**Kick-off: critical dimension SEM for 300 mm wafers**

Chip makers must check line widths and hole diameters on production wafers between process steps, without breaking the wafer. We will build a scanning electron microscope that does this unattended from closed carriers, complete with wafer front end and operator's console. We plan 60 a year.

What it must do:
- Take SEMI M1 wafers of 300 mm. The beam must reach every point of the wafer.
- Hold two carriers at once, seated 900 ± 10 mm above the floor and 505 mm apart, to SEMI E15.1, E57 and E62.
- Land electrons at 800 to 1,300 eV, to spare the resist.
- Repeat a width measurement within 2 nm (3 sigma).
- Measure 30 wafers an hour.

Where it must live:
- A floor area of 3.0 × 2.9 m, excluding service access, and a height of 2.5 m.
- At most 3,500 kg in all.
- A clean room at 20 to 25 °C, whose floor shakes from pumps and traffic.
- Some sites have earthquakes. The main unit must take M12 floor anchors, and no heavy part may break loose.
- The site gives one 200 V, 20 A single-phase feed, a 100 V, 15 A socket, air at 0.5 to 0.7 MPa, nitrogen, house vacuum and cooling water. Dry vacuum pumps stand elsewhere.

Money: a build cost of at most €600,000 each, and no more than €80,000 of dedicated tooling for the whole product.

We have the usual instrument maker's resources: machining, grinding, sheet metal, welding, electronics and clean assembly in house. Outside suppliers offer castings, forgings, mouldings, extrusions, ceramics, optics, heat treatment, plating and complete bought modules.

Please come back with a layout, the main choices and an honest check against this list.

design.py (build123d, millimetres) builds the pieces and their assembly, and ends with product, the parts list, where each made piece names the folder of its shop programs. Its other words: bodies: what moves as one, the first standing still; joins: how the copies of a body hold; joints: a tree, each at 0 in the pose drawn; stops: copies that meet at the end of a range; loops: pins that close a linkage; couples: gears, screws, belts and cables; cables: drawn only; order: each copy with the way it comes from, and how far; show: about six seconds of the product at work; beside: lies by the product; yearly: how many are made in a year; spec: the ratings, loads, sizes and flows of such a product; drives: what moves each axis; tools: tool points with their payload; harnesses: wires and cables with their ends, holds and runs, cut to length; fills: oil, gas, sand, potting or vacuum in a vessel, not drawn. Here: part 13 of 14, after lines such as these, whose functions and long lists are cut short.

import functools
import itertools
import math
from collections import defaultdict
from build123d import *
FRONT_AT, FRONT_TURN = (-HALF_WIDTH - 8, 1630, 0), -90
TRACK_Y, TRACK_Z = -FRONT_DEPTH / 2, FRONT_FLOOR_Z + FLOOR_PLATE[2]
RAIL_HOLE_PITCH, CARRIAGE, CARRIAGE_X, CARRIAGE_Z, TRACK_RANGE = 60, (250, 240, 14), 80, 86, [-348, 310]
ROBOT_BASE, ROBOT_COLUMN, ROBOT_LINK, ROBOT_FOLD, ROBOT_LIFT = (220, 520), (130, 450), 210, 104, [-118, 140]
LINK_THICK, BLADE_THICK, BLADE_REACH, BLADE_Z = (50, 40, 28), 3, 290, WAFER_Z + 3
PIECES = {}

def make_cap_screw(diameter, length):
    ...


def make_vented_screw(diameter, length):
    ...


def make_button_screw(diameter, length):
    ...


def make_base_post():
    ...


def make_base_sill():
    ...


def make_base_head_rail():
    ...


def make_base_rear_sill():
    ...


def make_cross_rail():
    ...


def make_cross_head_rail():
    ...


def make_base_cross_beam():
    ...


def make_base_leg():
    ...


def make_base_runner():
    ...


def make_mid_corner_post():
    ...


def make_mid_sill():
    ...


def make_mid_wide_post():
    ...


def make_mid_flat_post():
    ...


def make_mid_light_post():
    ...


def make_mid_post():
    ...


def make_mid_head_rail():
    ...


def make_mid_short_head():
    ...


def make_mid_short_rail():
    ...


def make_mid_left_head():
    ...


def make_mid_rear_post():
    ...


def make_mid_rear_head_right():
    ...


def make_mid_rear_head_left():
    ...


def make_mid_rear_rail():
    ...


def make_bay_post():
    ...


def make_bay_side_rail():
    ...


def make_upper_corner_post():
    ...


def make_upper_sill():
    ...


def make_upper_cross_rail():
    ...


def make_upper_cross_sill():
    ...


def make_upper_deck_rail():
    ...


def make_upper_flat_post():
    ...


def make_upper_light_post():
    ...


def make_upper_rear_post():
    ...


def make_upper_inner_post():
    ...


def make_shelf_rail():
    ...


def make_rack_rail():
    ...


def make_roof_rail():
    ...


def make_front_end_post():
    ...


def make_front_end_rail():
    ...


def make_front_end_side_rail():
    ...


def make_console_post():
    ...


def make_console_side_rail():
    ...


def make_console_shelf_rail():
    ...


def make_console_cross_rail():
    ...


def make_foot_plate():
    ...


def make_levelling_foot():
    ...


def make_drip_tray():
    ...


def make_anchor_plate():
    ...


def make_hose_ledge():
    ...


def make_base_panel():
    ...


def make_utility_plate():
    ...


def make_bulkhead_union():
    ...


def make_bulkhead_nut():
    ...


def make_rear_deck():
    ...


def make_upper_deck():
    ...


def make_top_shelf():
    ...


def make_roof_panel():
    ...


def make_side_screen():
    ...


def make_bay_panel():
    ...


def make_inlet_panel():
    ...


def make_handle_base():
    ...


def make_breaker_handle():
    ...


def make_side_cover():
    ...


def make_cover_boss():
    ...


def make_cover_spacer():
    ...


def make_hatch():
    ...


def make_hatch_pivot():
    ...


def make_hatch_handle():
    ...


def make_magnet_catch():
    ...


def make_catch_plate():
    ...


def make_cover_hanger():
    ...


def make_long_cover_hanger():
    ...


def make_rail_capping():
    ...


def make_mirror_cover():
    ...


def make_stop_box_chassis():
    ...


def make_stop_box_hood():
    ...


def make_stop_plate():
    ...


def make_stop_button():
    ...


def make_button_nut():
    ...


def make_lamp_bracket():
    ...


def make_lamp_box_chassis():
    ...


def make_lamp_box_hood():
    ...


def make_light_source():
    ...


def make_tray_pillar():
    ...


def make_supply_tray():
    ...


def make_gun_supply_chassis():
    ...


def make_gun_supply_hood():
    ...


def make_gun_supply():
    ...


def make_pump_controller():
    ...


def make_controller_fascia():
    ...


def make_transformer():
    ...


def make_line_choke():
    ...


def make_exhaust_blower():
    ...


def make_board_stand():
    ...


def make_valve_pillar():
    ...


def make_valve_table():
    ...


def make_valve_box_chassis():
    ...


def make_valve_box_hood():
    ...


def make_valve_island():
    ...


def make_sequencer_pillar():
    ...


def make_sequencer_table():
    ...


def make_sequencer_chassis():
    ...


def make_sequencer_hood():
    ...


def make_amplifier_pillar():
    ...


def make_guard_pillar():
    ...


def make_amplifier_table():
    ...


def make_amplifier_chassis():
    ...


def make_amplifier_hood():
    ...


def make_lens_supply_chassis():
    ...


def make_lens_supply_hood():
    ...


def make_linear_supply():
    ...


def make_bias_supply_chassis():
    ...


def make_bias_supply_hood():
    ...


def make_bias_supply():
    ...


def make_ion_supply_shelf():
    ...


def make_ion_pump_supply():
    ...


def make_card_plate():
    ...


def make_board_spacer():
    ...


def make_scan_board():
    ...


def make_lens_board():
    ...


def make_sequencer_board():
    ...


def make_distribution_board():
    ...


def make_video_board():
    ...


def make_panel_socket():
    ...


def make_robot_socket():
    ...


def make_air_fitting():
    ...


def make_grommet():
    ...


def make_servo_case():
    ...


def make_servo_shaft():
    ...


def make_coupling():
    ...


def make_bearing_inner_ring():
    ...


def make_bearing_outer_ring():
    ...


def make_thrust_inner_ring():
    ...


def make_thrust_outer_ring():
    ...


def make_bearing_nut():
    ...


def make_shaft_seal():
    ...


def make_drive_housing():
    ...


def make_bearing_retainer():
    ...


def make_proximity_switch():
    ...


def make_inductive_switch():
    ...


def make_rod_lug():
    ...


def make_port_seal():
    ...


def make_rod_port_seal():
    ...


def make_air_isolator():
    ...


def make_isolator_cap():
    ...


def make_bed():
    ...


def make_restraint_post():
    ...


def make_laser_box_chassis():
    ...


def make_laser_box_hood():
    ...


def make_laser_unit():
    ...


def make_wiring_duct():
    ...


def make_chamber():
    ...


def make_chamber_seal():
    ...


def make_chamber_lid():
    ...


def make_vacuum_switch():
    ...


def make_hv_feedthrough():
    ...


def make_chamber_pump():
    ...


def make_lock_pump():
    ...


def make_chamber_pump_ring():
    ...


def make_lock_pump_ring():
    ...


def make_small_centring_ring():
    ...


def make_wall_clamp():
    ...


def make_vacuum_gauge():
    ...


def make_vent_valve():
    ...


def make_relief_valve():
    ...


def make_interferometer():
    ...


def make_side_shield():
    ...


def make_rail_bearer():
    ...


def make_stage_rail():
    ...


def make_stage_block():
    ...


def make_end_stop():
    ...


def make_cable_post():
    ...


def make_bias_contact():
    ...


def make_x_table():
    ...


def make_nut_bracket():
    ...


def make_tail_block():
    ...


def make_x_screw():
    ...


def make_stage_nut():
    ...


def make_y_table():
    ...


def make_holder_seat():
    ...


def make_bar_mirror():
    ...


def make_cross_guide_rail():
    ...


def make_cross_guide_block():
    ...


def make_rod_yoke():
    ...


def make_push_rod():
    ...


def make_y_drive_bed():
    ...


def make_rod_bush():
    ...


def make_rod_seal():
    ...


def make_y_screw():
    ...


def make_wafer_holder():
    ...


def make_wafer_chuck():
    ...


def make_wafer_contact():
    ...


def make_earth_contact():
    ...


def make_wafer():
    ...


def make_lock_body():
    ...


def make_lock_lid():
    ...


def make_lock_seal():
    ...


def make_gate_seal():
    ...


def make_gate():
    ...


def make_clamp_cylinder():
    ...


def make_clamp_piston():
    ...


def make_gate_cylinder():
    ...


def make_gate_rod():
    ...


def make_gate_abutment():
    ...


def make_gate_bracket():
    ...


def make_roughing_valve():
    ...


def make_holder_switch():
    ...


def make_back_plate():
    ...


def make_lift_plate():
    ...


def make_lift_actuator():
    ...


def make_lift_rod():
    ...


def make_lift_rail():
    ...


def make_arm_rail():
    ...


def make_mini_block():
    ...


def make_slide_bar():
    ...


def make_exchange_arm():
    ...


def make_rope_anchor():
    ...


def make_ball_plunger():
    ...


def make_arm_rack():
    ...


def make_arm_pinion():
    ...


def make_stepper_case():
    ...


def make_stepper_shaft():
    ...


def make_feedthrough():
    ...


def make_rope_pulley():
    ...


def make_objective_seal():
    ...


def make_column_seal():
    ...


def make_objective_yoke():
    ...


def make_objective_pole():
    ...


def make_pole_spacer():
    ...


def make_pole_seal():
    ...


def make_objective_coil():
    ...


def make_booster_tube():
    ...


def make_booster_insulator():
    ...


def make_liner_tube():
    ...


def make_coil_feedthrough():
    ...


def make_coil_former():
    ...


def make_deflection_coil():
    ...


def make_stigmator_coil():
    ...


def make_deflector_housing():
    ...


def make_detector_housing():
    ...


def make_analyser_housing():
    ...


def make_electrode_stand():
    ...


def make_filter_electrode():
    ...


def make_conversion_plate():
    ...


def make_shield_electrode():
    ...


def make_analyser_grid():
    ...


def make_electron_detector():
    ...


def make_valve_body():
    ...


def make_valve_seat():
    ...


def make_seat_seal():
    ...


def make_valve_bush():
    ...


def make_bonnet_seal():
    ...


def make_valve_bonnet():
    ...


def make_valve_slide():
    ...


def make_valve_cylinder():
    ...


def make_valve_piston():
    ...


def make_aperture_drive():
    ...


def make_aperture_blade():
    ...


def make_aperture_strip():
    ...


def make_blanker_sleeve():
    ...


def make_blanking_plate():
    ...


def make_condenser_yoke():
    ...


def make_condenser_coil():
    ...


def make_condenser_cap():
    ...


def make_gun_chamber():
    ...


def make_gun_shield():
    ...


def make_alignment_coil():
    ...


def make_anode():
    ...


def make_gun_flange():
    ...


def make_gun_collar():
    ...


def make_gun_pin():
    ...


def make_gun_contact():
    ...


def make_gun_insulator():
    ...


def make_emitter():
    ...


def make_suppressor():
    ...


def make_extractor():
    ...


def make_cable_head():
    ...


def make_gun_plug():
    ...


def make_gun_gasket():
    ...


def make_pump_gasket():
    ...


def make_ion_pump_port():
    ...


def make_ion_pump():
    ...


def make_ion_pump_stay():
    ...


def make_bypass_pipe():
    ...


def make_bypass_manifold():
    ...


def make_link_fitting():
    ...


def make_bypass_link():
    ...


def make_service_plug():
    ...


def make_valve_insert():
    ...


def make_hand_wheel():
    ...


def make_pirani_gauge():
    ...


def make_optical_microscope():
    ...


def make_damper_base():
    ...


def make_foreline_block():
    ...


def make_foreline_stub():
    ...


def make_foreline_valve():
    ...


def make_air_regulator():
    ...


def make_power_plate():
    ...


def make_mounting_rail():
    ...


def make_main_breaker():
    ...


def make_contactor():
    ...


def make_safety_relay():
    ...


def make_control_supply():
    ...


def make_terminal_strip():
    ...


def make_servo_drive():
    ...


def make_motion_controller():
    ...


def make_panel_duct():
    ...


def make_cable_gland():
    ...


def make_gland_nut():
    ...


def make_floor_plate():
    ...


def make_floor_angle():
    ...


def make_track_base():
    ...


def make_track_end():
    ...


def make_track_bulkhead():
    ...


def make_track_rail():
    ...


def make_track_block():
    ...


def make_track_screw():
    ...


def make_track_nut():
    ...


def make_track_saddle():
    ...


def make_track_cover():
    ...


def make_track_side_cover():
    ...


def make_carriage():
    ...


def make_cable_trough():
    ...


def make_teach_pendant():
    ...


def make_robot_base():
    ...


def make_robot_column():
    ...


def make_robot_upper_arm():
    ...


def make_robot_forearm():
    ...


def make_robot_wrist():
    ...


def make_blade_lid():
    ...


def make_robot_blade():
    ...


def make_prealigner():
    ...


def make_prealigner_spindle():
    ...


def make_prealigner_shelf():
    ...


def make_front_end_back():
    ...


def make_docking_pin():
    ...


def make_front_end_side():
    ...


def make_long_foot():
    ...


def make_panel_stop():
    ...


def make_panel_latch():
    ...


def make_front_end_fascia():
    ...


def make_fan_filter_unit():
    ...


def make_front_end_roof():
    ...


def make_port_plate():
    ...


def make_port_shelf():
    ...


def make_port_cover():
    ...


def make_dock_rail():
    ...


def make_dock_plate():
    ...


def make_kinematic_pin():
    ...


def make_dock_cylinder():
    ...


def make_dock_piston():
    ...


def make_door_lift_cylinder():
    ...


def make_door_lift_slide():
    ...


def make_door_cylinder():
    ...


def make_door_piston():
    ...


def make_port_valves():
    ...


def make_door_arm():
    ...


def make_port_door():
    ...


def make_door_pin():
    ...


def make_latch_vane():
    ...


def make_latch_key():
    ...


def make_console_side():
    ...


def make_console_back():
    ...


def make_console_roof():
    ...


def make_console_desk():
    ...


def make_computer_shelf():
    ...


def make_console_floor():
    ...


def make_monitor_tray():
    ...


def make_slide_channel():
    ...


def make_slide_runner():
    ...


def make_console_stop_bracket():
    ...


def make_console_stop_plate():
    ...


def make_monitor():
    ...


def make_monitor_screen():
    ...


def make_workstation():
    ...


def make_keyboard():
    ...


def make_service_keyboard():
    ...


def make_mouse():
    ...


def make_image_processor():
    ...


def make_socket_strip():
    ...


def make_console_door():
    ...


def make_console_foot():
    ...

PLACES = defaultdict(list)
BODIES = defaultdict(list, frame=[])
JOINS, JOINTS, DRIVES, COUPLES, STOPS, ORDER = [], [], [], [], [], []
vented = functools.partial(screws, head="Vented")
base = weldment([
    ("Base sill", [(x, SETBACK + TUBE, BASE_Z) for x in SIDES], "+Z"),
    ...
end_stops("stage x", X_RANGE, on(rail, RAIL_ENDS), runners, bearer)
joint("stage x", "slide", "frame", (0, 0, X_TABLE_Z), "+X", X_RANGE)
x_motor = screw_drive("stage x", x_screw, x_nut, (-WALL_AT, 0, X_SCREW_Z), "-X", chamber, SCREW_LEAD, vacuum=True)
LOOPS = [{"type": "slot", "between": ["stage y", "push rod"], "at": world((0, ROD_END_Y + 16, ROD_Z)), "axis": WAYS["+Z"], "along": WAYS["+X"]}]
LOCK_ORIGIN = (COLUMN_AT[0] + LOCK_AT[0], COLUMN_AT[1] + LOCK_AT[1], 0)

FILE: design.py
if __name__ == "__main__":
    assembly = Compound(children=[
        *[at * make_base_post() for at in PLACES["Base post"]],  # Base post
        *[at * make_base_sill() for at in PLACES["Base sill"]],  # Base sill
        *[at * make_base_head_rail() for at in PLACES["Base head rail"]],  # Base head rail
        *[at * make_base_rear_sill() for at in PLACES["Base rear sill"]],  # Base rear sill
        *[at * make_cross_rail() for at in PLACES["Cross rail"]],  # Cross rail
        *[at * make_cross_head_rail() for at in PLACES["Cross head rail"]],  # Cross head rail
        *[at * make_base_cross_beam() for at in PLACES["Base cross beam"]],  # Base cross beam
        *[at * make_base_leg() for at in PLACES["Base leg"]],  # Base leg
        *[at * make_base_runner() for at in PLACES["Base runner"]],  # Base runner
        *[at * make_mid_corner_post() for at in PLACES["Mid corner post"]],  # Mid corner post
        *[at * make_mid_sill() for at in PLACES["Mid sill"]],  # Mid sill
        *[at * make_mid_wide_post() for at in PLACES["Mid wide post"]],  # Mid wide post
        *[at * make_mid_flat_post() for at in PLACES["Mid flat post"]],  # Mid flat post
        *[at * make_mid_light_post() for at in PLACES["Mid light post"]],  # Mid light post
        *[at * make_mid_post() for at in PLACES["Mid post"]],  # Mid post
        *[at * make_mid_head_rail() for at in PLACES["Mid head rail"]],  # Mid head rail
        *[at * make_mid_short_head() for at in PLACES["Mid short head"]],  # Mid short head
        *[at * make_mid_short_rail() for at in PLACES["Mid short rail"]],  # Mid short rail
        *[at * make_mid_left_head() for at in PLACES["Mid left head"]],  # Mid left head
        *[at * make_mid_rear_post() for at in PLACES["Mid rear post"]],  # Mid rear post
        *[at * make_mid_rear_head_right() for at in PLACES["Mid rear head right"]],  # Mid rear head right
        *[at * make_mid_rear_head_left() for at in PLACES["Mid rear head left"]],  # Mid rear head left
        *[at * make_mid_rear_rail() for at in PLACES["Mid rear rail"]],  # Mid rear rail
        *[at * make_bay_post() for at in PLACES["Bay post"]],  # Bay post
        *[at * make_bay_side_rail() for at in PLACES["Bay side rail"]],  # Bay side rail
        *[at * make_upper_corner_post() for at in PLACES["Upper corner post"]],  # Upper corner post
        *[at * make_upper_sill() for at in PLACES["Upper sill"]],  # Upper sill
        *[at * make_upper_cross_rail() for at in PLACES["Upper cross rail"]],  # Upper cross rail
        *[at * make_upper_cross_sill() for at in PLACES["Upper cross sill"]],  # Upper cross sill
        *[at * make_upper_deck_rail() for at in PLACES["Upper deck rail"]],  # Upper deck rail
        *[at * make_upper_flat_post() for at in PLACES["Upper flat post"]],  # Upper flat post
        *[at * make_upper_light_post() for at in PLACES["Upper light post"]],  # Upper light post
        *[at * make_upper_rear_post() for at in PLACES["Upper rear post"]],  # Upper rear post
        *[at * make_upper_inner_post() for at in PLACES["Upper inner post"]],  # Upper inner post
        *[at * make_shelf_rail() for at in PLACES["Shelf rail"]],  # Shelf rail
        *[at * make_rack_rail() for at in PLACES["Rack rail"]],  # Rack rail
        *[at * make_roof_rail() for at in PLACES["Roof rail"]],  # Roof rail
        *[at * make_front_end_post() for at in PLACES["Front end post"]],  # Front end post
        *[at * make_front_end_rail() for at in PLACES["Front end rail"]],  # Front end rail
        *[at * make_front_end_side_rail() for at in PLACES["Front end side rail"]],  # Front end side rail
        *[at * make_console_post() for at in PLACES["Console post"]],  # Console post
        *[at * make_console_side_rail() for at in PLACES["Console side rail"]],  # Console side rail
        *[at * make_console_shelf_rail() for at in PLACES["Console shelf rail"]],  # Console shelf rail
        *[at * make_console_cross_rail() for at in PLACES["Console cross rail"]],  # Console cross rail
        *[at * make_foot_plate() for at in PLACES["Foot plate"]],  # Foot plate
        *[at * make_levelling_foot() for at in PLACES["Levelling foot"]],  # Levelling foot
        *[at * make_drip_tray() for at in PLACES["Drip tray"]],  # Drip tray
        *[at * make_anchor_plate() for at in PLACES["Anchor plate"]],  # Anchor plate
        *[at * make_hose_ledge() for at in PLACES["Hose ledge"]],  # Hose ledge
        *[at * make_base_panel() for at in PLACES["Base panel"]],  # Base panel
        *[at * make_utility_plate() for at in PLACES["Utility plate"]],  # Utility plate
        *[at * make_bulkhead_union() for at in PLACES["Bulkhead union"]],  # Bulkhead union
        *[at * make_bulkhead_nut() for at in PLACES["Bulkhead nut"]],  # Bulkhead nut
        *[at * make_rear_deck() for at in PLACES["Rear deck"]],  # Rear deck
        *[at * make_upper_deck() for at in PLACES["Upper deck"]],  # Upper deck
        *[at * make_top_shelf() for at in PLACES["Top shelf"]],  # Top shelf
        *[at * make_roof_panel() for at in PLACES["Roof panel"]],  # Roof panel
        *[at * make_side_screen() for at in PLACES["Side screen"]],  # Side screen
        *[at * make_bay_panel() for at in PLACES["Bay panel"]],  # Bay panel
        *[at * make_inlet_panel() for at in PLACES["Inlet panel"]],  # Inlet panel
        *[at * make_handle_base() for at in PLACES["Handle base"]],  # Handle base
        *[at * make_breaker_handle() for at in PLACES["Breaker handle"]],  # Breaker handle
        *[at * make_side_cover() for at in PLACES["Side cover"]],  # Side cover
        *[at * make_cover_boss() for at in PLACES["Cover boss"]],  # Cover boss
        *[at * make_cover_spacer() for at in PLACES["Cover spacer"]],  # Cover spacer
        *[at * make_hatch() for at in PLACES["Hatch"]],  # Hatch
        *[at * make_hatch_pivot() for at in PLACES["Hatch pivot"]],  # Hatch pivot
        *[at * make_hatch_handle() for at in PLACES["Hatch handle"]],  # Hatch handle
        *[at * make_magnet_catch() for at in PLACES["Magnet catch"]],  # Magnet catch
        *[at * make_catch_plate() for at in PLACES["Catch plate"]],  # Catch plate
        *[at * make_cover_hanger() for at in PLACES["Cover hanger"]],  # Cover hanger
        *[at * make_long_cover_hanger() for at in PLACES["Long cover hanger"]],  # Long cover hanger
        *[at * make_rail_capping() for at in PLACES["Rail capping"]],  # Rail capping
        *[at * make_mirror_cover() for at in PLACES["Mirror cover"]],  # Mirror cover
        *[at * make_stop_box_chassis() for at in PLACES["Stop box chassis"]],  # Stop box chassis
        *[at * make_stop_box_hood() for at in PLACES["Stop box hood"]],  # Stop box hood
        *[at * make_stop_plate() for at in PLACES["Stop plate"]],  # Stop plate
        *[at * make_stop_button() for at in PLACES["Stop button"]],  # Stop button
        *[at * make_button_nut() for at in PLACES["Button nut"]],  # Button nut
        *[at * make_lamp_bracket() for at in PLACES["Lamp bracket"]],  # Lamp bracket
        *[at * make_lamp_box_chassis() for at in PLACES["Lamp box chassis"]],  # Lamp box chassis
        *[at * make_lamp_box_hood() for at in PLACES["Lamp box hood"]],  # Lamp box hood
        *[at * make_light_source() for at in PLACES["Light source"]],  # Light source
        *[at * make_tray_pillar() for at in PLACES["Tray pillar"]],  # Tray pillar
        *[at * make_supply_tray() for at in PLACES["Supply tray"]],  # Supply tray
        *[at * make_gun_supply_chassis() for at in PLACES["Gun supply chassis"]],  # Gun supply chassis
        *[at * make_gun_supply_hood() for at in PLACES["Gun supply hood"]],  # Gun supply hood
        *[at * make_gun_supply() for at in PLACES["Gun supply"]],  # Gun supply
        *[at * make_pump_controller() for at in PLACES["Pump controller"]],  # Pump controller
        *[at * make_controller_fascia() for at in PLACES["Controller fascia"]],  # Controller fascia
        *[at * make_transformer() for at in PLACES["Transformer"]],  # Transformer
        *[at * make_line_choke() for at in PLACES["Line choke"]],  # Line choke
        *[at * make_exhaust_blower() for at in PLACES["Exhaust blower"]],  # Exhaust blower
        *[at * make_board_stand() for at in PLACES["Board stand"]],  # Board stand
        *[at * make_valve_pillar() for at in PLACES["Valve pillar"]],  # Valve pillar
        *[at * make_valve_table() for at in PLACES["Valve table"]],  # Valve table
        *[at * make_valve_box_chassis() for at in PLACES["Valve box chassis"]],  # Valve box chassis
        *[at * make_valve_box_hood() for at in PLACES["Valve box hood"]],  # Valve box hood
        *[at * make_valve_island() for at in PLACES["Valve island"]],  # Valve island
        *[at * make_sequencer_pillar() for at in PLACES["Sequencer pillar"]],  # Sequencer pillar
        *[at * make_sequencer_table() for at in PLACES["Sequencer table"]],  # Sequencer table
        *[at * make_sequencer_chassis() for at in PLACES["Sequencer chassis"]],  # Sequencer chassis
        *[at * make_sequencer_hood() for at in PLACES["Sequencer hood"]],  # Sequencer hood
        *[at * make_amplifier_pillar() for at in PLACES["Amplifier pillar"]],  # Amplifier pillar
        *[at * make_guard_pillar() for at in PLACES["Guard pillar"]],  # Guard pillar
        *[at * make_amplifier_table() for at in PLACES["Amplifier table"]],  # Amplifier table
        *[at * make_amplifier_chassis() for at in PLACES["Amplifier chassis"]],  # Amplifier chassis
        *[at * make_amplifier_hood() for at in PLACES["Amplifier hood"]],  # Amplifier hood
        *[at * make_lens_supply_chassis() for at in PLACES["Lens supply chassis"]],  # Lens supply chassis
        *[at * make_lens_supply_hood() for at in PLACES["Lens supply hood"]],  # Lens supply hood
        *[at * make_linear_supply() for at in PLACES["Linear supply"]],  # Linear supply
        *[at * make_bias_supply_chassis() for at in PLACES["Bias supply chassis"]],  # Bias supply chassis
        *[at * make_bias_supply_hood() for at in PLACES["Bias supply hood"]],  # Bias supply hood
        *[at * make_bias_supply() for at in PLACES["Bias supply"]],  # Bias supply
        *[at * make_ion_supply_shelf() for at in PLACES["Ion supply shelf"]],  # Ion supply shelf
        *[at * make_ion_pump_supply() for at in PLACES["Ion pump supply"]],  # Ion pump supply
        *[at * make_card_plate() for at in PLACES["Card plate"]],  # Card plate
        *[at * make_board_spacer() for at in PLACES["Board spacer"]],  # Board spacer
        *[at * make_scan_board() for at in PLACES["Scan board"]],  # Scan board
        *[at * make_lens_board() for at in PLACES["Lens board"]],  # Lens board
        *[at * make_sequencer_board() for at in PLACES["Sequencer board"]],  # Sequencer board
        *[at * make_distribution_board() for at in PLACES["Distribution board"]],  # Distribution board
        *[at * make_video_board() for at in PLACES["Video board"]],  # Video board
        *[at * make_panel_socket() for at in PLACES["Panel socket"]],  # Panel socket
        *[at * make_robot_socket() for at in PLACES["Robot socket"]],  # Robot socket
        *[at * make_air_fitting() for at in PLACES["Air fitting"]],  # Air fitting
        *[at * make_grommet() for at in PLACES["Grommet"]],  # Grommet
        *[at * make_servo_case() for at in PLACES["Servo case"]],  # Servo case
        *[at * make_servo_shaft() for at in PLACES["Servo shaft"]],  # Servo shaft
        *[at * make_coupling() for at in PLACES["Coupling"]],  # Coupling
        *[at * make_bearing_inner_ring() for at in PLACES["Bearing inner ring"]],  # Bearing inner ring
        *[at * make_bearing_outer_ring() for at in PLACES["Bearing outer ring"]],  # Bearing outer ring
        *[at * make_thrust_inner_ring() for at in PLACES["Thrust inner ring"]],  # Thrust inner ring
        *[at * make_thrust_outer_ring() for at in PLACES["Thrust outer ring"]],  # Thrust outer ring
        *[at * make_bearing_nut() for at in PLACES["Bearing nut"]],  # Bearing nut
        *[at * make_shaft_seal() for at in PLACES["Shaft seal"]],  # Shaft seal
        *[at * make_drive_housing() for at in PLACES["Drive housing"]],  # Drive housing
        *[at * make_bearing_retainer() for at in PLACES["Bearing retainer"]],  # Bearing retainer
        *[at * make_proximity_switch() for at in PLACES["Proximity switch"]],  # Proximity switch
        *[at * make_inductive_switch() for at in PLACES["Inductive switch"]],  # Inductive switch
        *[at * make_rod_lug() for at in PLACES["Rod lug"]],  # Rod lug
        *[at * make_port_seal() for at in PLACES["Port seal"]],  # Port seal
        *[at * make_rod_port_seal() for at in PLACES["Rod port seal"]],  # Rod port seal
        *[at * make_air_isolator() for at in PLACES["Air isolator"]],  # Air isolator
        *[at * make_isolator_cap() for at in PLACES["Isolator cap"]],  # Isolator cap
        *[at * make_bed() for at in PLACES["Bed"]],  # Bed
        *[at * make_restraint_post() for at in PLACES["Restraint post"]],  # Restraint post
        *[at * make_laser_box_chassis() for at in PLACES["Laser box chassis"]],  # Laser box chassis
        *[at * make_laser_box_hood() for at in PLACES["Laser box hood"]],  # Laser box hood
        *[at * make_laser_unit() for at in PLACES["Laser unit"]],  # Laser unit
        *[at * make_wiring_duct() for at in PLACES["Wiring duct"]],  # Wiring duct
        *[at * make_chamber() for at in PLACES["Chamber"]],  # Chamber
        *[at * make_chamber_seal() for at in PLACES["Chamber seal"]],  # Chamber seal
        *[at * make_chamber_lid() for at in PLACES["Chamber lid"]],  # Chamber lid
        *[at * make_vacuum_switch() for at in PLACES["Vacuum switch"]],  # Vacuum switch
        *[at * make_hv_feedthrough() for at in PLACES["HV feedthrough"]],  # HV feedthrough
        *[at * make_chamber_pump() for at in PLACES["Chamber pump"]],  # Chamber pump
        *[at * make_lock_pump() for at in PLACES["Lock pump"]],  # Lock pump
        *[at * make_chamber_pump_ring() for at in PLACES["Chamber pump ring"]],  # Chamber pump ring
        *[at * make_lock_pump_ring() for at in PLACES["Lock pump ring"]],  # Lock pump ring
        *[at * make_small_centring_ring() for at in PLACES["Small centring ring"]],  # Small centring ring
        *[at * make_wall_clamp() for at in PLACES["Wall clamp"]],  # Wall clamp
        *[at * make_vacuum_gauge() for at in PLACES["Vacuum gauge"]],  # Vacuum gauge
        *[at * make_vent_valve() for at in PLACES["Vent valve"]],  # Vent valve
        *[at * make_relief_valve() for at in PLACES["Relief valve"]],  # Relief valve
        *[at * make_interferometer() for at in PLACES["Interferometer"]],  # Interferometer
        *[at * make_side_shield() for at in PLACES["Side shield"]],  # Side shield
        *[at * make_rail_bearer() for at in PLACES["Rail bearer"]],  # Rail bearer
        *[at * make_stage_rail() for at in PLACES["Stage rail"]],  # Stage rail
        *[at * make_stage_block() for at in PLACES["Stage block"]],  # Stage block
        *[at * make_end_stop() for at in PLACES["End stop"]],  # End stop
        *[at * make_cable_post() for at in PLACES["Cable post"]],  # Cable post
        *[at * make_bias_contact() for at in PLACES["Bias contact"]],  # Bias contact
        *[at * make_x_table() for at in PLACES["X table"]],  # X table
        *[at * make_nut_bracket() for at in PLACES["Nut bracket"]],  # Nut bracket
        *[at * make_tail_block() for at in PLACES["Tail block"]],  # Tail block
        *[at * make_x_screw() for at in PLACES["X screw"]],  # X screw
        *[at * make_stage_nut() for at in PLACES["Stage nut"]],  # Stage nut
        *[at * make_y_table() for at in PLACES["Y table"]],  # Y table
        *[at * make_holder_seat() for at in PLACES["Holder seat"]],  # Holder seat
        *[at * make_bar_mirror() for at in PLACES["Bar mirror"]],  # Bar mirror
        *[at * make_cross_guide_rail() for at in PLACES["Cross guide rail"]],  # Cross guide rail
        *[at * make_cross_guide_block() for at in PLACES["Cross guide block"]],  # Cross guide block
        *[at * make_rod_yoke() for at in PLACES["Rod yoke"]],  # Rod yoke
        *[at * make_push_rod() for at in PLACES["Push rod"]],  # Push rod
        *[at * make_y_drive_bed() for at in PLACES["Y drive bed"]],  # Y drive bed
        *[at * make_rod_bush() for at in PLACES["Rod bush"]],  # Rod bush
        *[at * make_rod_seal() for at in PLACES["Rod seal"]],  # Rod seal
        *[at * make_y_screw() for at in PLACES["Y screw"]],  # Y screw
        *[at * make_wafer_holder() for at in PLACES["Wafer holder"]],  # Wafer holder
        *[at * make_wafer_chuck() for at in PLACES["Wafer chuck"]],  # Wafer chuck
        *[at * make_wafer_contact() for at in PLACES["Wafer contact"]],  # Wafer contact
        *[at * make_earth_contact() for at in PLACES["Earth contact"]],  # Earth contact
        *[at * make_wafer() for at in PLACES["Wafer"]],  # Wafer
        *[at * make_lock_body() for at in PLACES["Lock body"]],  # Lock body
        *[at * make_lock_lid() for at in PLACES["Lock lid"]],  # Lock lid
        *[at * make_lock_seal() for at in PLACES["Lock seal"]],  # Lock seal
        *[at * make_gate_seal() for at in PLACES["Gate seal"]],  # Gate seal
        *[at * make_gate() for at in PLACES["Gate"]],  # Gate
        *[at * make_clamp_cylinder() for at in PLACES["Clamp cylinder"]],  # Clamp cylinder
        *[at * make_clamp_piston() for at in PLACES["Clamp piston"]],  # Clamp piston
        *[at * make_gate_cylinder() for at in PLACES["Gate cylinder"]],  # Gate cylinder
        *[at * make_gate_rod() for at in PLACES["Gate rod"]],  # Gate rod
        *[at * make_gate_abutment() for at in PLACES["Gate abutment"]],  # Gate abutment
        *[at * make_gate_bracket() for at in PLACES["Gate bracket"]],  # Gate bracket
        *[at * make_roughing_valve() for at in PLACES["Roughing valve"]],  # Roughing valve
        *[at * make_holder_switch() for at in PLACES["Holder switch"]],  # Holder switch
        *[at * make_back_plate() for at in PLACES["Back plate"]],  # Back plate
        *[at * make_lift_plate() for at in PLACES["Lift plate"]],  # Lift plate
        *[at * make_lift_actuator() for at in PLACES["Lift actuator"]],  # Lift actuator
        *[at * make_lift_rod() for at in PLACES["Lift rod"]],  # Lift rod
        *[at * make_lift_rail() for at in PLACES["Lift rail"]],  # Lift rail
        *[at * make_arm_rail() for at in PLACES["Arm rail"]],  # Arm rail
        *[at * make_mini_block() for at in PLACES["Mini block"]],  # Mini block
        *[at * make_slide_bar() for at in PLACES["Slide bar"]],  # Slide bar
        *[at * make_exchange_arm() for at in PLACES["Exchange arm"]],  # Exchange arm
        *[at * make_rope_anchor() for at in PLACES["Rope anchor"]],  # Rope anchor
        *[at * make_ball_plunger() for at in PLACES["Ball plunger"]],  # Ball plunger
        *[at * make_arm_rack() for at in PLACES["Arm rack"]],  # Arm rack
        *[at * make_arm_pinion() for at in PLACES["Arm pinion"]],  # Arm pinion
        *[at * make_stepper_case() for at in PLACES["Stepper case"]],  # Stepper case
        *[at * make_stepper_shaft() for at in PLACES["Stepper shaft"]],  # Stepper shaft
        *[at * make_feedthrough() for at in PLACES["Feedthrough"]],  # Feedthrough
        *[at * make_rope_pulley() for at in PLACES["Rope pulley"]],  # Rope pulley
        *[at * make_objective_seal() for at in PLACES["Objective seal"]],  # Objective seal
        *[at * make_column_seal() for at in PLACES["Column seal"]],  # Column seal
        *[at * make_objective_yoke() for at in PLACES["Objective yoke"]],  # Objective yoke
        *[at * make_objective_pole() for at in PLACES["Objective pole"]],  # Objective pole
        *[at * make_pole_spacer() for at in PLACES["Pole spacer"]],  # Pole spacer
        *[at * make_pole_seal() for at in PLACES["Pole seal"]],  # Pole seal
        *[at * make_objective_coil() for at in PLACES["Objective coil"]],  # Objective coil
        *[at * make_booster_tube() for at in PLACES["Booster tube"]],  # Booster tube
        *[at * make_booster_insulator() for at in PLACES["Booster insulator"]],  # Booster insulator
        *[at * make_liner_tube() for at in PLACES["Liner tube"]],  # Liner tube
        *[at * make_coil_feedthrough() for at in PLACES["Coil feedthrough"]],  # Coil feedthrough
        *[at * make_coil_former() for at in PLACES["Coil former"]],  # Coil former
        *[at * make_deflection_coil() for at in PLACES["Deflection coil"]],  # Deflection coil
        *[at * make_stigmator_coil() for at in PLACES["Stigmator coil"]],  # Stigmator coil
        *[at * make_deflector_housing() for at in PLACES["Deflector housing"]],  # Deflector housing
        *[at * make_detector_housing() for at in PLACES["Detector housing"]],  # Detector housing
        *[at * make_analyser_housing() for at in PLACES["Analyser housing"]],  # Analyser housing
        *[at * make_electrode_stand() for at in PLACES["Electrode stand"]],  # Electrode stand
        *[at * make_filter_electrode() for at in PLACES["Filter electrode"]],  # Filter electrode
        *[at * make_conversion_plate() for at in PLACES["Conversion plate"]],  # Conversion plate
        *[at * make_shield_electrode() for at in PLACES["Shield electrode"]],  # Shield electrode
        *[at * make_analyser_grid() for at in PLACES["Analyser grid"]],  # Analyser grid
        *[at * make_electron_detector() for at in PLACES["Electron detector"]],  # Electron detector
        *[at * make_valve_body() for at in PLACES["Valve body"]],  # Valve body
        *[at * make_valve_seat() for at in PLACES["Valve seat"]],  # Valve seat
        *[at * make_seat_seal() for at in PLACES["Seat seal"]],  # Seat seal
        *[at * make_valve_bush() for at in PLACES["Valve bush"]],  # Valve bush
        *[at * make_bonnet_seal() for at in PLACES["Bonnet seal"]],  # Bonnet seal
        *[at * make_valve_bonnet() for at in PLACES["Valve bonnet"]],  # Valve bonnet
        *[at * make_valve_slide() for at in PLACES["Valve slide"]],  # Valve slide
        *[at * make_valve_cylinder() for at in PLACES["Valve cylinder"]],  # Valve cylinder
        *[at * make_valve_piston() for at in PLACES["Valve piston"]],  # Valve piston
        *[at * make_aperture_drive() for at in PLACES["Aperture drive"]],  # Aperture drive
        *[at * make_aperture_blade() for at in PLACES["Aperture blade"]],  # Aperture blade
        *[at * make_aperture_strip() for at in PLACES["Aperture strip"]],  # Aperture strip
        *[at * make_blanker_sleeve() for at in PLACES["Blanker sleeve"]],  # Blanker sleeve
        *[at * make_blanking_plate() for at in PLACES["Blanking plate"]],  # Blanking plate
        *[at * make_condenser_yoke() for at in PLACES["Condenser yoke"]],  # Condenser yoke
        *[at * make_condenser_coil() for at in PLACES["Condenser coil"]],  # Condenser coil
        *[at * make_condenser_cap() for at in PLACES["Condenser cap"]],  # Condenser cap
        *[at * make_gun_chamber() for at in PLACES["Gun chamber"]],  # Gun chamber
        *[at * make_gun_shield() for at in PLACES["Gun shield"]],  # Gun shield
        *[at * make_alignment_coil() for at in PLACES["Alignment coil"]],  # Alignment coil
        *[at * make_anode() for at in PLACES["Anode"]],  # Anode
        *[at * make_gun_flange() for at in PLACES["Gun flange"]],  # Gun flange
        *[at * make_gun_collar() for at in PLACES["Gun collar"]],  # Gun collar
        *[at * make_gun_pin() for at in PLACES["Gun pin"]],  # Gun pin
        *[at * make_gun_contact() for at in PLACES["Gun contact"]],  # Gun contact
        *[at * make_gun_insulator() for at in PLACES["Gun insulator"]],  # Gun insulator
        *[at * make_emitter() for at in PLACES["Emitter"]],  # Emitter
        *[at * make_suppressor() for at in PLACES["Suppressor"]],  # Suppressor
        *[at * make_extractor() for at in PLACES["Extractor"]],  # Extractor
        *[at * make_cable_head() for at in PLACES["Cable head"]],  # Cable head
        *[at * make_gun_plug() for at in PLACES["Gun plug"]],  # Gun plug
        *[at * make_gun_gasket() for at in PLACES["Gun gasket"]],  # Gun gasket
        *[at * make_pump_gasket() for at in PLACES["Pump gasket"]],  # Pump gasket
        *[at * make_ion_pump_port() for at in PLACES["Ion pump port"]],  # Ion pump port
        *[at * make_ion_pump() for at in PLACES["Ion pump"]],  # Ion pump
        *[at * make_ion_pump_stay() for at in PLACES["Ion pump stay"]],  # Ion pump stay
        *[at * make_bypass_pipe() for at in PLACES["Bypass pipe"]],  # Bypass pipe
        *[at * make_bypass_manifold() for at in PLACES["Bypass manifold"]],  # Bypass manifold
        *[at * make_link_fitting() for at in PLACES["Link fitting"]],  # Link fitting
        *[at * make_bypass_link() for at in PLACES["Bypass link"]],  # Bypass link
        *[at * make_service_plug() for at in PLACES["Service plug"]],  # Service plug
        *[at * make_valve_insert() for at in PLACES["Valve insert"]],  # Valve insert
        *[at * make_hand_wheel() for at in PLACES["Hand wheel"]],  # Hand wheel
        *[at * make_pirani_gauge() for at in PLACES["Pirani gauge"]],  # Pirani gauge
        *[at * make_optical_microscope() for at in PLACES["Optical microscope"]],  # Optical microscope
        *[at * make_damper_base() for at in PLACES["Damper base"]],  # Damper base
        *[at * make_foreline_block() for at in PLACES["Foreline block"]],  # Foreline block
        *[at * make_foreline_stub() for at in PLACES["Foreline stub"]],  # Foreline stub
        *[at * make_foreline_valve() for at in PLACES["Foreline valve"]],  # Foreline valve
        *[at * make_air_regulator() for at in PLACES["Air regulator"]],  # Air regulator
        *[at * make_power_plate() for at in PLACES["Power plate"]],  # Power plate
        *[at * make_mounting_rail() for at in PLACES["Mounting rail"]],  # Mounting rail
        *[at * make_main_breaker() for at in PLACES["Main breaker"]],  # Main breaker
        *[at * make_contactor() for at in PLACES["Contactor"]],  # Contactor
        *[at * make_safety_relay() for at in PLACES["Safety relay"]],  # Safety relay
        *[at * make_control_supply() for at in PLACES["Control supply"]],  # Control supply
        *[at * make_terminal_strip() for at in PLACES["Terminal strip"]],  # Terminal strip
        *[at * make_servo_drive() for at in PLACES["Servo drive"]],  # Servo drive
        *[at * make_motion_controller() for at in PLACES["Motion controller"]],  # Motion controller
        *[at * make_panel_duct() for at in PLACES["Panel duct"]],  # Panel duct
        *[at * make_cable_gland() for at in PLACES["Cable gland"]],  # Cable gland
        *[at * make_gland_nut() for at in PLACES["Gland nut"]],  # Gland nut
        *[at * make_floor_plate() for at in PLACES["Floor plate"]],  # Floor plate
        *[at * make_floor_angle() for at in PLACES["Floor angle"]],  # Floor angle
        *[at * make_track_base() for at in PLACES["Track base"]],  # Track base
        *[at * make_track_end() for at in PLACES["Track end"]],  # Track end
        *[at * make_track_bulkhead() for at in PLACES["Track bulkhead"]],  # Track bulkhead
        *[at * make_track_rail() for at in PLACES["Track rail"]],  # Track rail
        *[at * make_track_block() for at in PLACES["Track block"]],  # Track block
        *[at * make_track_screw() for at in PLACES["Track screw"]],  # Track screw
        *[at * make_track_nut() for at in PLACES["Track nut"]],  # Track nut
        *[at * make_track_saddle() for at in PLACES["Track saddle"]],  # Track saddle
        *[at * make_track_cover() for at in PLACES["Track cover"]],  # Track cover
        *[at * make_track_side_cover() for at in PLACES["Track side cover"]],  # Track side cover
        *[at * make_carriage() for at in PLACES["Carriage"]],  # Carriage
        *[at * make_cable_trough() for at in PLACES["Cable trough"]],  # Cable trough
        *[at * make_teach_pendant() for at in PLACES["Teach pendant"]],  # Teach pendant
        *[at * make_robot_base() for at in PLACES["Robot base"]],  # Robot base
        *[at * make_robot_column() for at in PLACES["Robot column"]],  # Robot column
        *[at * make_robot_upper_arm() for at in PLACES["Robot upper arm"]],  # Robot upper arm
        *[at * make_robot_forearm() for at in PLACES["Robot forearm"]],  # Robot forearm
        *[at * make_robot_wrist() for at in PLACES["Robot wrist"]],  # Robot wrist
        *[at * make_blade_lid() for at in PLACES["Blade lid"]],  # Blade lid
        *[at * make_robot_blade() for at in PLACES["Robot blade"]],  # Robot blade
        *[at * make_prealigner() for at in PLACES["Prealigner"]],  # Prealigner
        *[at * make_prealigner_spindle() for at in PLACES["Prealigner spindle"]],  # Prealigner spindle
        *[at * make_prealigner_shelf() for at in PLACES["Prealigner shelf"]],  # Prealigner shelf
        *[at * make_front_end_back() for at in PLACES["Front end back"]],  # Front end back
        *[at * make_docking_pin() for at in PLACES["Docking pin"]],  # Docking pin
        *[at * make_front_end_side() for at in PLACES["Front end side"]],  # Front end side
        *[at * make_panel_latch() for at in PLACES["Panel latch"]],  # Panel latch
        *[at * make_long_foot() for at in PLACES["Long foot"]],  # Long foot
        *[at * make_panel_stop() for at in PLACES["Panel stop"]],  # Panel stop
        *[at * make_front_end_fascia() for at in PLACES["Front end fascia"]],  # Front end fascia
        *[at * make_fan_filter_unit() for at in PLACES["Fan filter unit"]],  # Fan filter unit
        *[at * make_front_end_roof() for at in PLACES["Front end roof"]],  # Front end roof
        *[at * make_port_plate() for at in PLACES["Port plate"]],  # Port plate
        *[at * make_port_shelf() for at in PLACES["Port shelf"]],  # Port shelf
        *[at * make_port_cover() for at in PLACES["Port cover"]],  # Port cover
        *[at * make_dock_rail() for at in PLACES["Dock rail"]],  # Dock rail
        *[at * make_dock_plate() for at in PLACES["Dock plate"]],  # Dock plate
        *[at * make_kinematic_pin() for at in PLACES["Kinematic pin"]],  # Kinematic pin
        *[at * make_dock_cylinder() for at in PLACES["Dock cylinder"]],  # Dock cylinder
        *[at * make_dock_piston() for at in PLACES["Dock piston"]],  # Dock piston
        *[at * make_door_lift_cylinder() for at in PLACES["Door lift cylinder"]],  # Door lift cylinder
        *[at * make_door_lift_slide() for at in PLACES["Door lift slide"]],  # Door lift slide
        *[at * make_door_cylinder() for at in PLACES["Door cylinder"]],  # Door cylinder
        *[at * make_door_piston() for at in PLACES["Door piston"]],  # Door piston
        *[at * make_port_valves() for at in PLACES["Port valves"]],  # Port valves
        *[at * make_door_arm() for at in PLACES["Door arm"]],  # Door arm
        *[at * make_port_door() for at in PLACES["Port door"]],  # Port door
        *[at * make_door_pin() for at in PLACES["Door pin"]],  # Door pin
        *[at * make_latch_vane() for at in PLACES["Latch vane"]],  # Latch vane
        *[at * make_latch_key() for at in PLACES["Latch key"]],  # Latch key
        *[at * make_console_side() for at in PLACES["Console side"]],  # Console side
        *[at * make_console_back() for at in PLACES["Console back"]],  # Console back
        *[at * make_console_roof() for at in PLACES["Console roof"]],  # Console roof
        *[at * make_console_desk() for at in PLACES["Console desk"]],  # Console desk
        *[at * make_computer_shelf() for at in PLACES["Computer shelf"]],  # Computer shelf
        *[at * make_console_floor() for at in PLACES["Console floor"]],  # Console floor
        *[at * make_monitor_tray() for at in PLACES["Monitor tray"]],  # Monitor tray
        *[at * make_slide_channel() for at in PLACES["Slide channel"]],  # Slide channel
        *[at * make_slide_runner() for at in PLACES["Slide runner"]],  # Slide runner
        *[at * make_console_stop_bracket() for at in PLACES["Console stop bracket"]],  # Console stop bracket
        *[at * make_console_stop_plate() for at in PLACES["Console stop plate"]],  # Console stop plate
        *[at * make_monitor() for at in PLACES["Monitor"]],  # Monitor
        *[at * make_monitor_screen() for at in PLACES["Monitor screen"]],  # Monitor screen
        *[at * make_workstation() for at in PLACES["Workstation"]],  # Workstation
        *[at * make_keyboard() for at in PLACES["Keyboard"]],  # Keyboard
        *[at * make_service_keyboard() for at in PLACES["Service keyboard"]],  # Service keyboard
        *[at * make_mouse() for at in PLACES["Mouse"]],  # Mouse
        *[at * make_image_processor() for at in PLACES["Image processor"]],  # Image processor
        *[at * make_socket_strip() for at in PLACES["Socket strip"]],  # Socket strip
        *[at * make_console_door() for at in PLACES["Console door"]],  # Console door

        *[at * make_console_foot() for at in PLACES["Console foot"]],  # Console foot
        *[at * make_button_screw(3, 6) for at in PLACES["Button screw M3x6"]],  # Button screw M3x6
        *[at * make_button_screw(4, 8) for at in PLACES["Button screw M4x8"]],  # Button screw M4x8
        *[at * make_button_screw(5, 10) for at in PLACES["Button screw M5x10"]],  # Button screw M5x10
        *[at * make_cap_screw(4, 16) for at in PLACES["Cap screw M4x16"]],  # Cap screw M4x16
        *[at * make_cap_screw(5, 20) for at in PLACES["Cap screw M5x20"]],  # Cap screw M5x20
        *[at * make_cap_screw(6, 20) for at in PLACES["Cap screw M6x20"]],  # Cap screw M6x20
        *[at * make_cap_screw(6, 90) for at in PLACES["Cap screw M6x90"]],  # Cap screw M6x90
        *[at * make_cap_screw(6, 140) for at in PLACES["Cap screw M6x140"]],  # Cap screw M6x140
        *[at * make_cap_screw(8, 20) for at in PLACES["Cap screw M8x20"]],  # Cap screw M8x20
        *[at * make_cap_screw(8, 30) for at in PLACES["Cap screw M8x30"]],  # Cap screw M8x30
        *[at * make_cap_screw(10, 16) for at in PLACES["Cap screw M10x16"]],  # Cap screw M10x16
        *[at * make_cap_screw(10, 35) for at in PLACES["Cap screw M10x35"]],  # Cap screw M10x35
        *[at * make_cap_screw(12, 120) for at in PLACES["Cap screw M12x120"]],  # Cap screw M12x120
        *[at * make_vented_screw(2, 5) for at in PLACES["Vented screw M2x5"]],  # Vented screw M2x5
        *[at * make_vented_screw(3, 8) for at in PLACES["Vented screw M3x8"]],  # Vented screw M3x8
        *[at * make_vented_screw(4, 16) for at in PLACES["Vented screw M4x16"]],  # Vented screw M4x16
        *[at * make_vented_screw(5, 20) for at in PLACES["Vented screw M5x20"]],  # Vented screw M5x20
        *[at * make_vented_screw(8, 60) for at in PLACES["Vented screw M8x60"]],  # Vented screw M8x60
    ])

# The robot reaches straight out: its links open by the same angle
LOCK_TRACK = FRONT_AT[1] - LOCK_ORIGIN[1] - CARRIAGE_X
LOCK_SWING = round(ROBOT_FOLD - math.degrees(math.acos((LOCK_ORIGIN[0] - FRONT_AT[0] - TRACK_Y - BLADE_REACH) / 2 / ROBOT_LINK)), 1)

product = {
    "name": "Critical dimension SEM for 300 mm wafers",
    "yearly": 60,
    "pieces": PIECES,
    "bodies": BODIES,
    "joins": JOINS,
    "joints": JOINTS,
    "stops": STOPS,
    "loops": LOOPS,
    "couples": COUPLES,
    "drives": DRIVES,
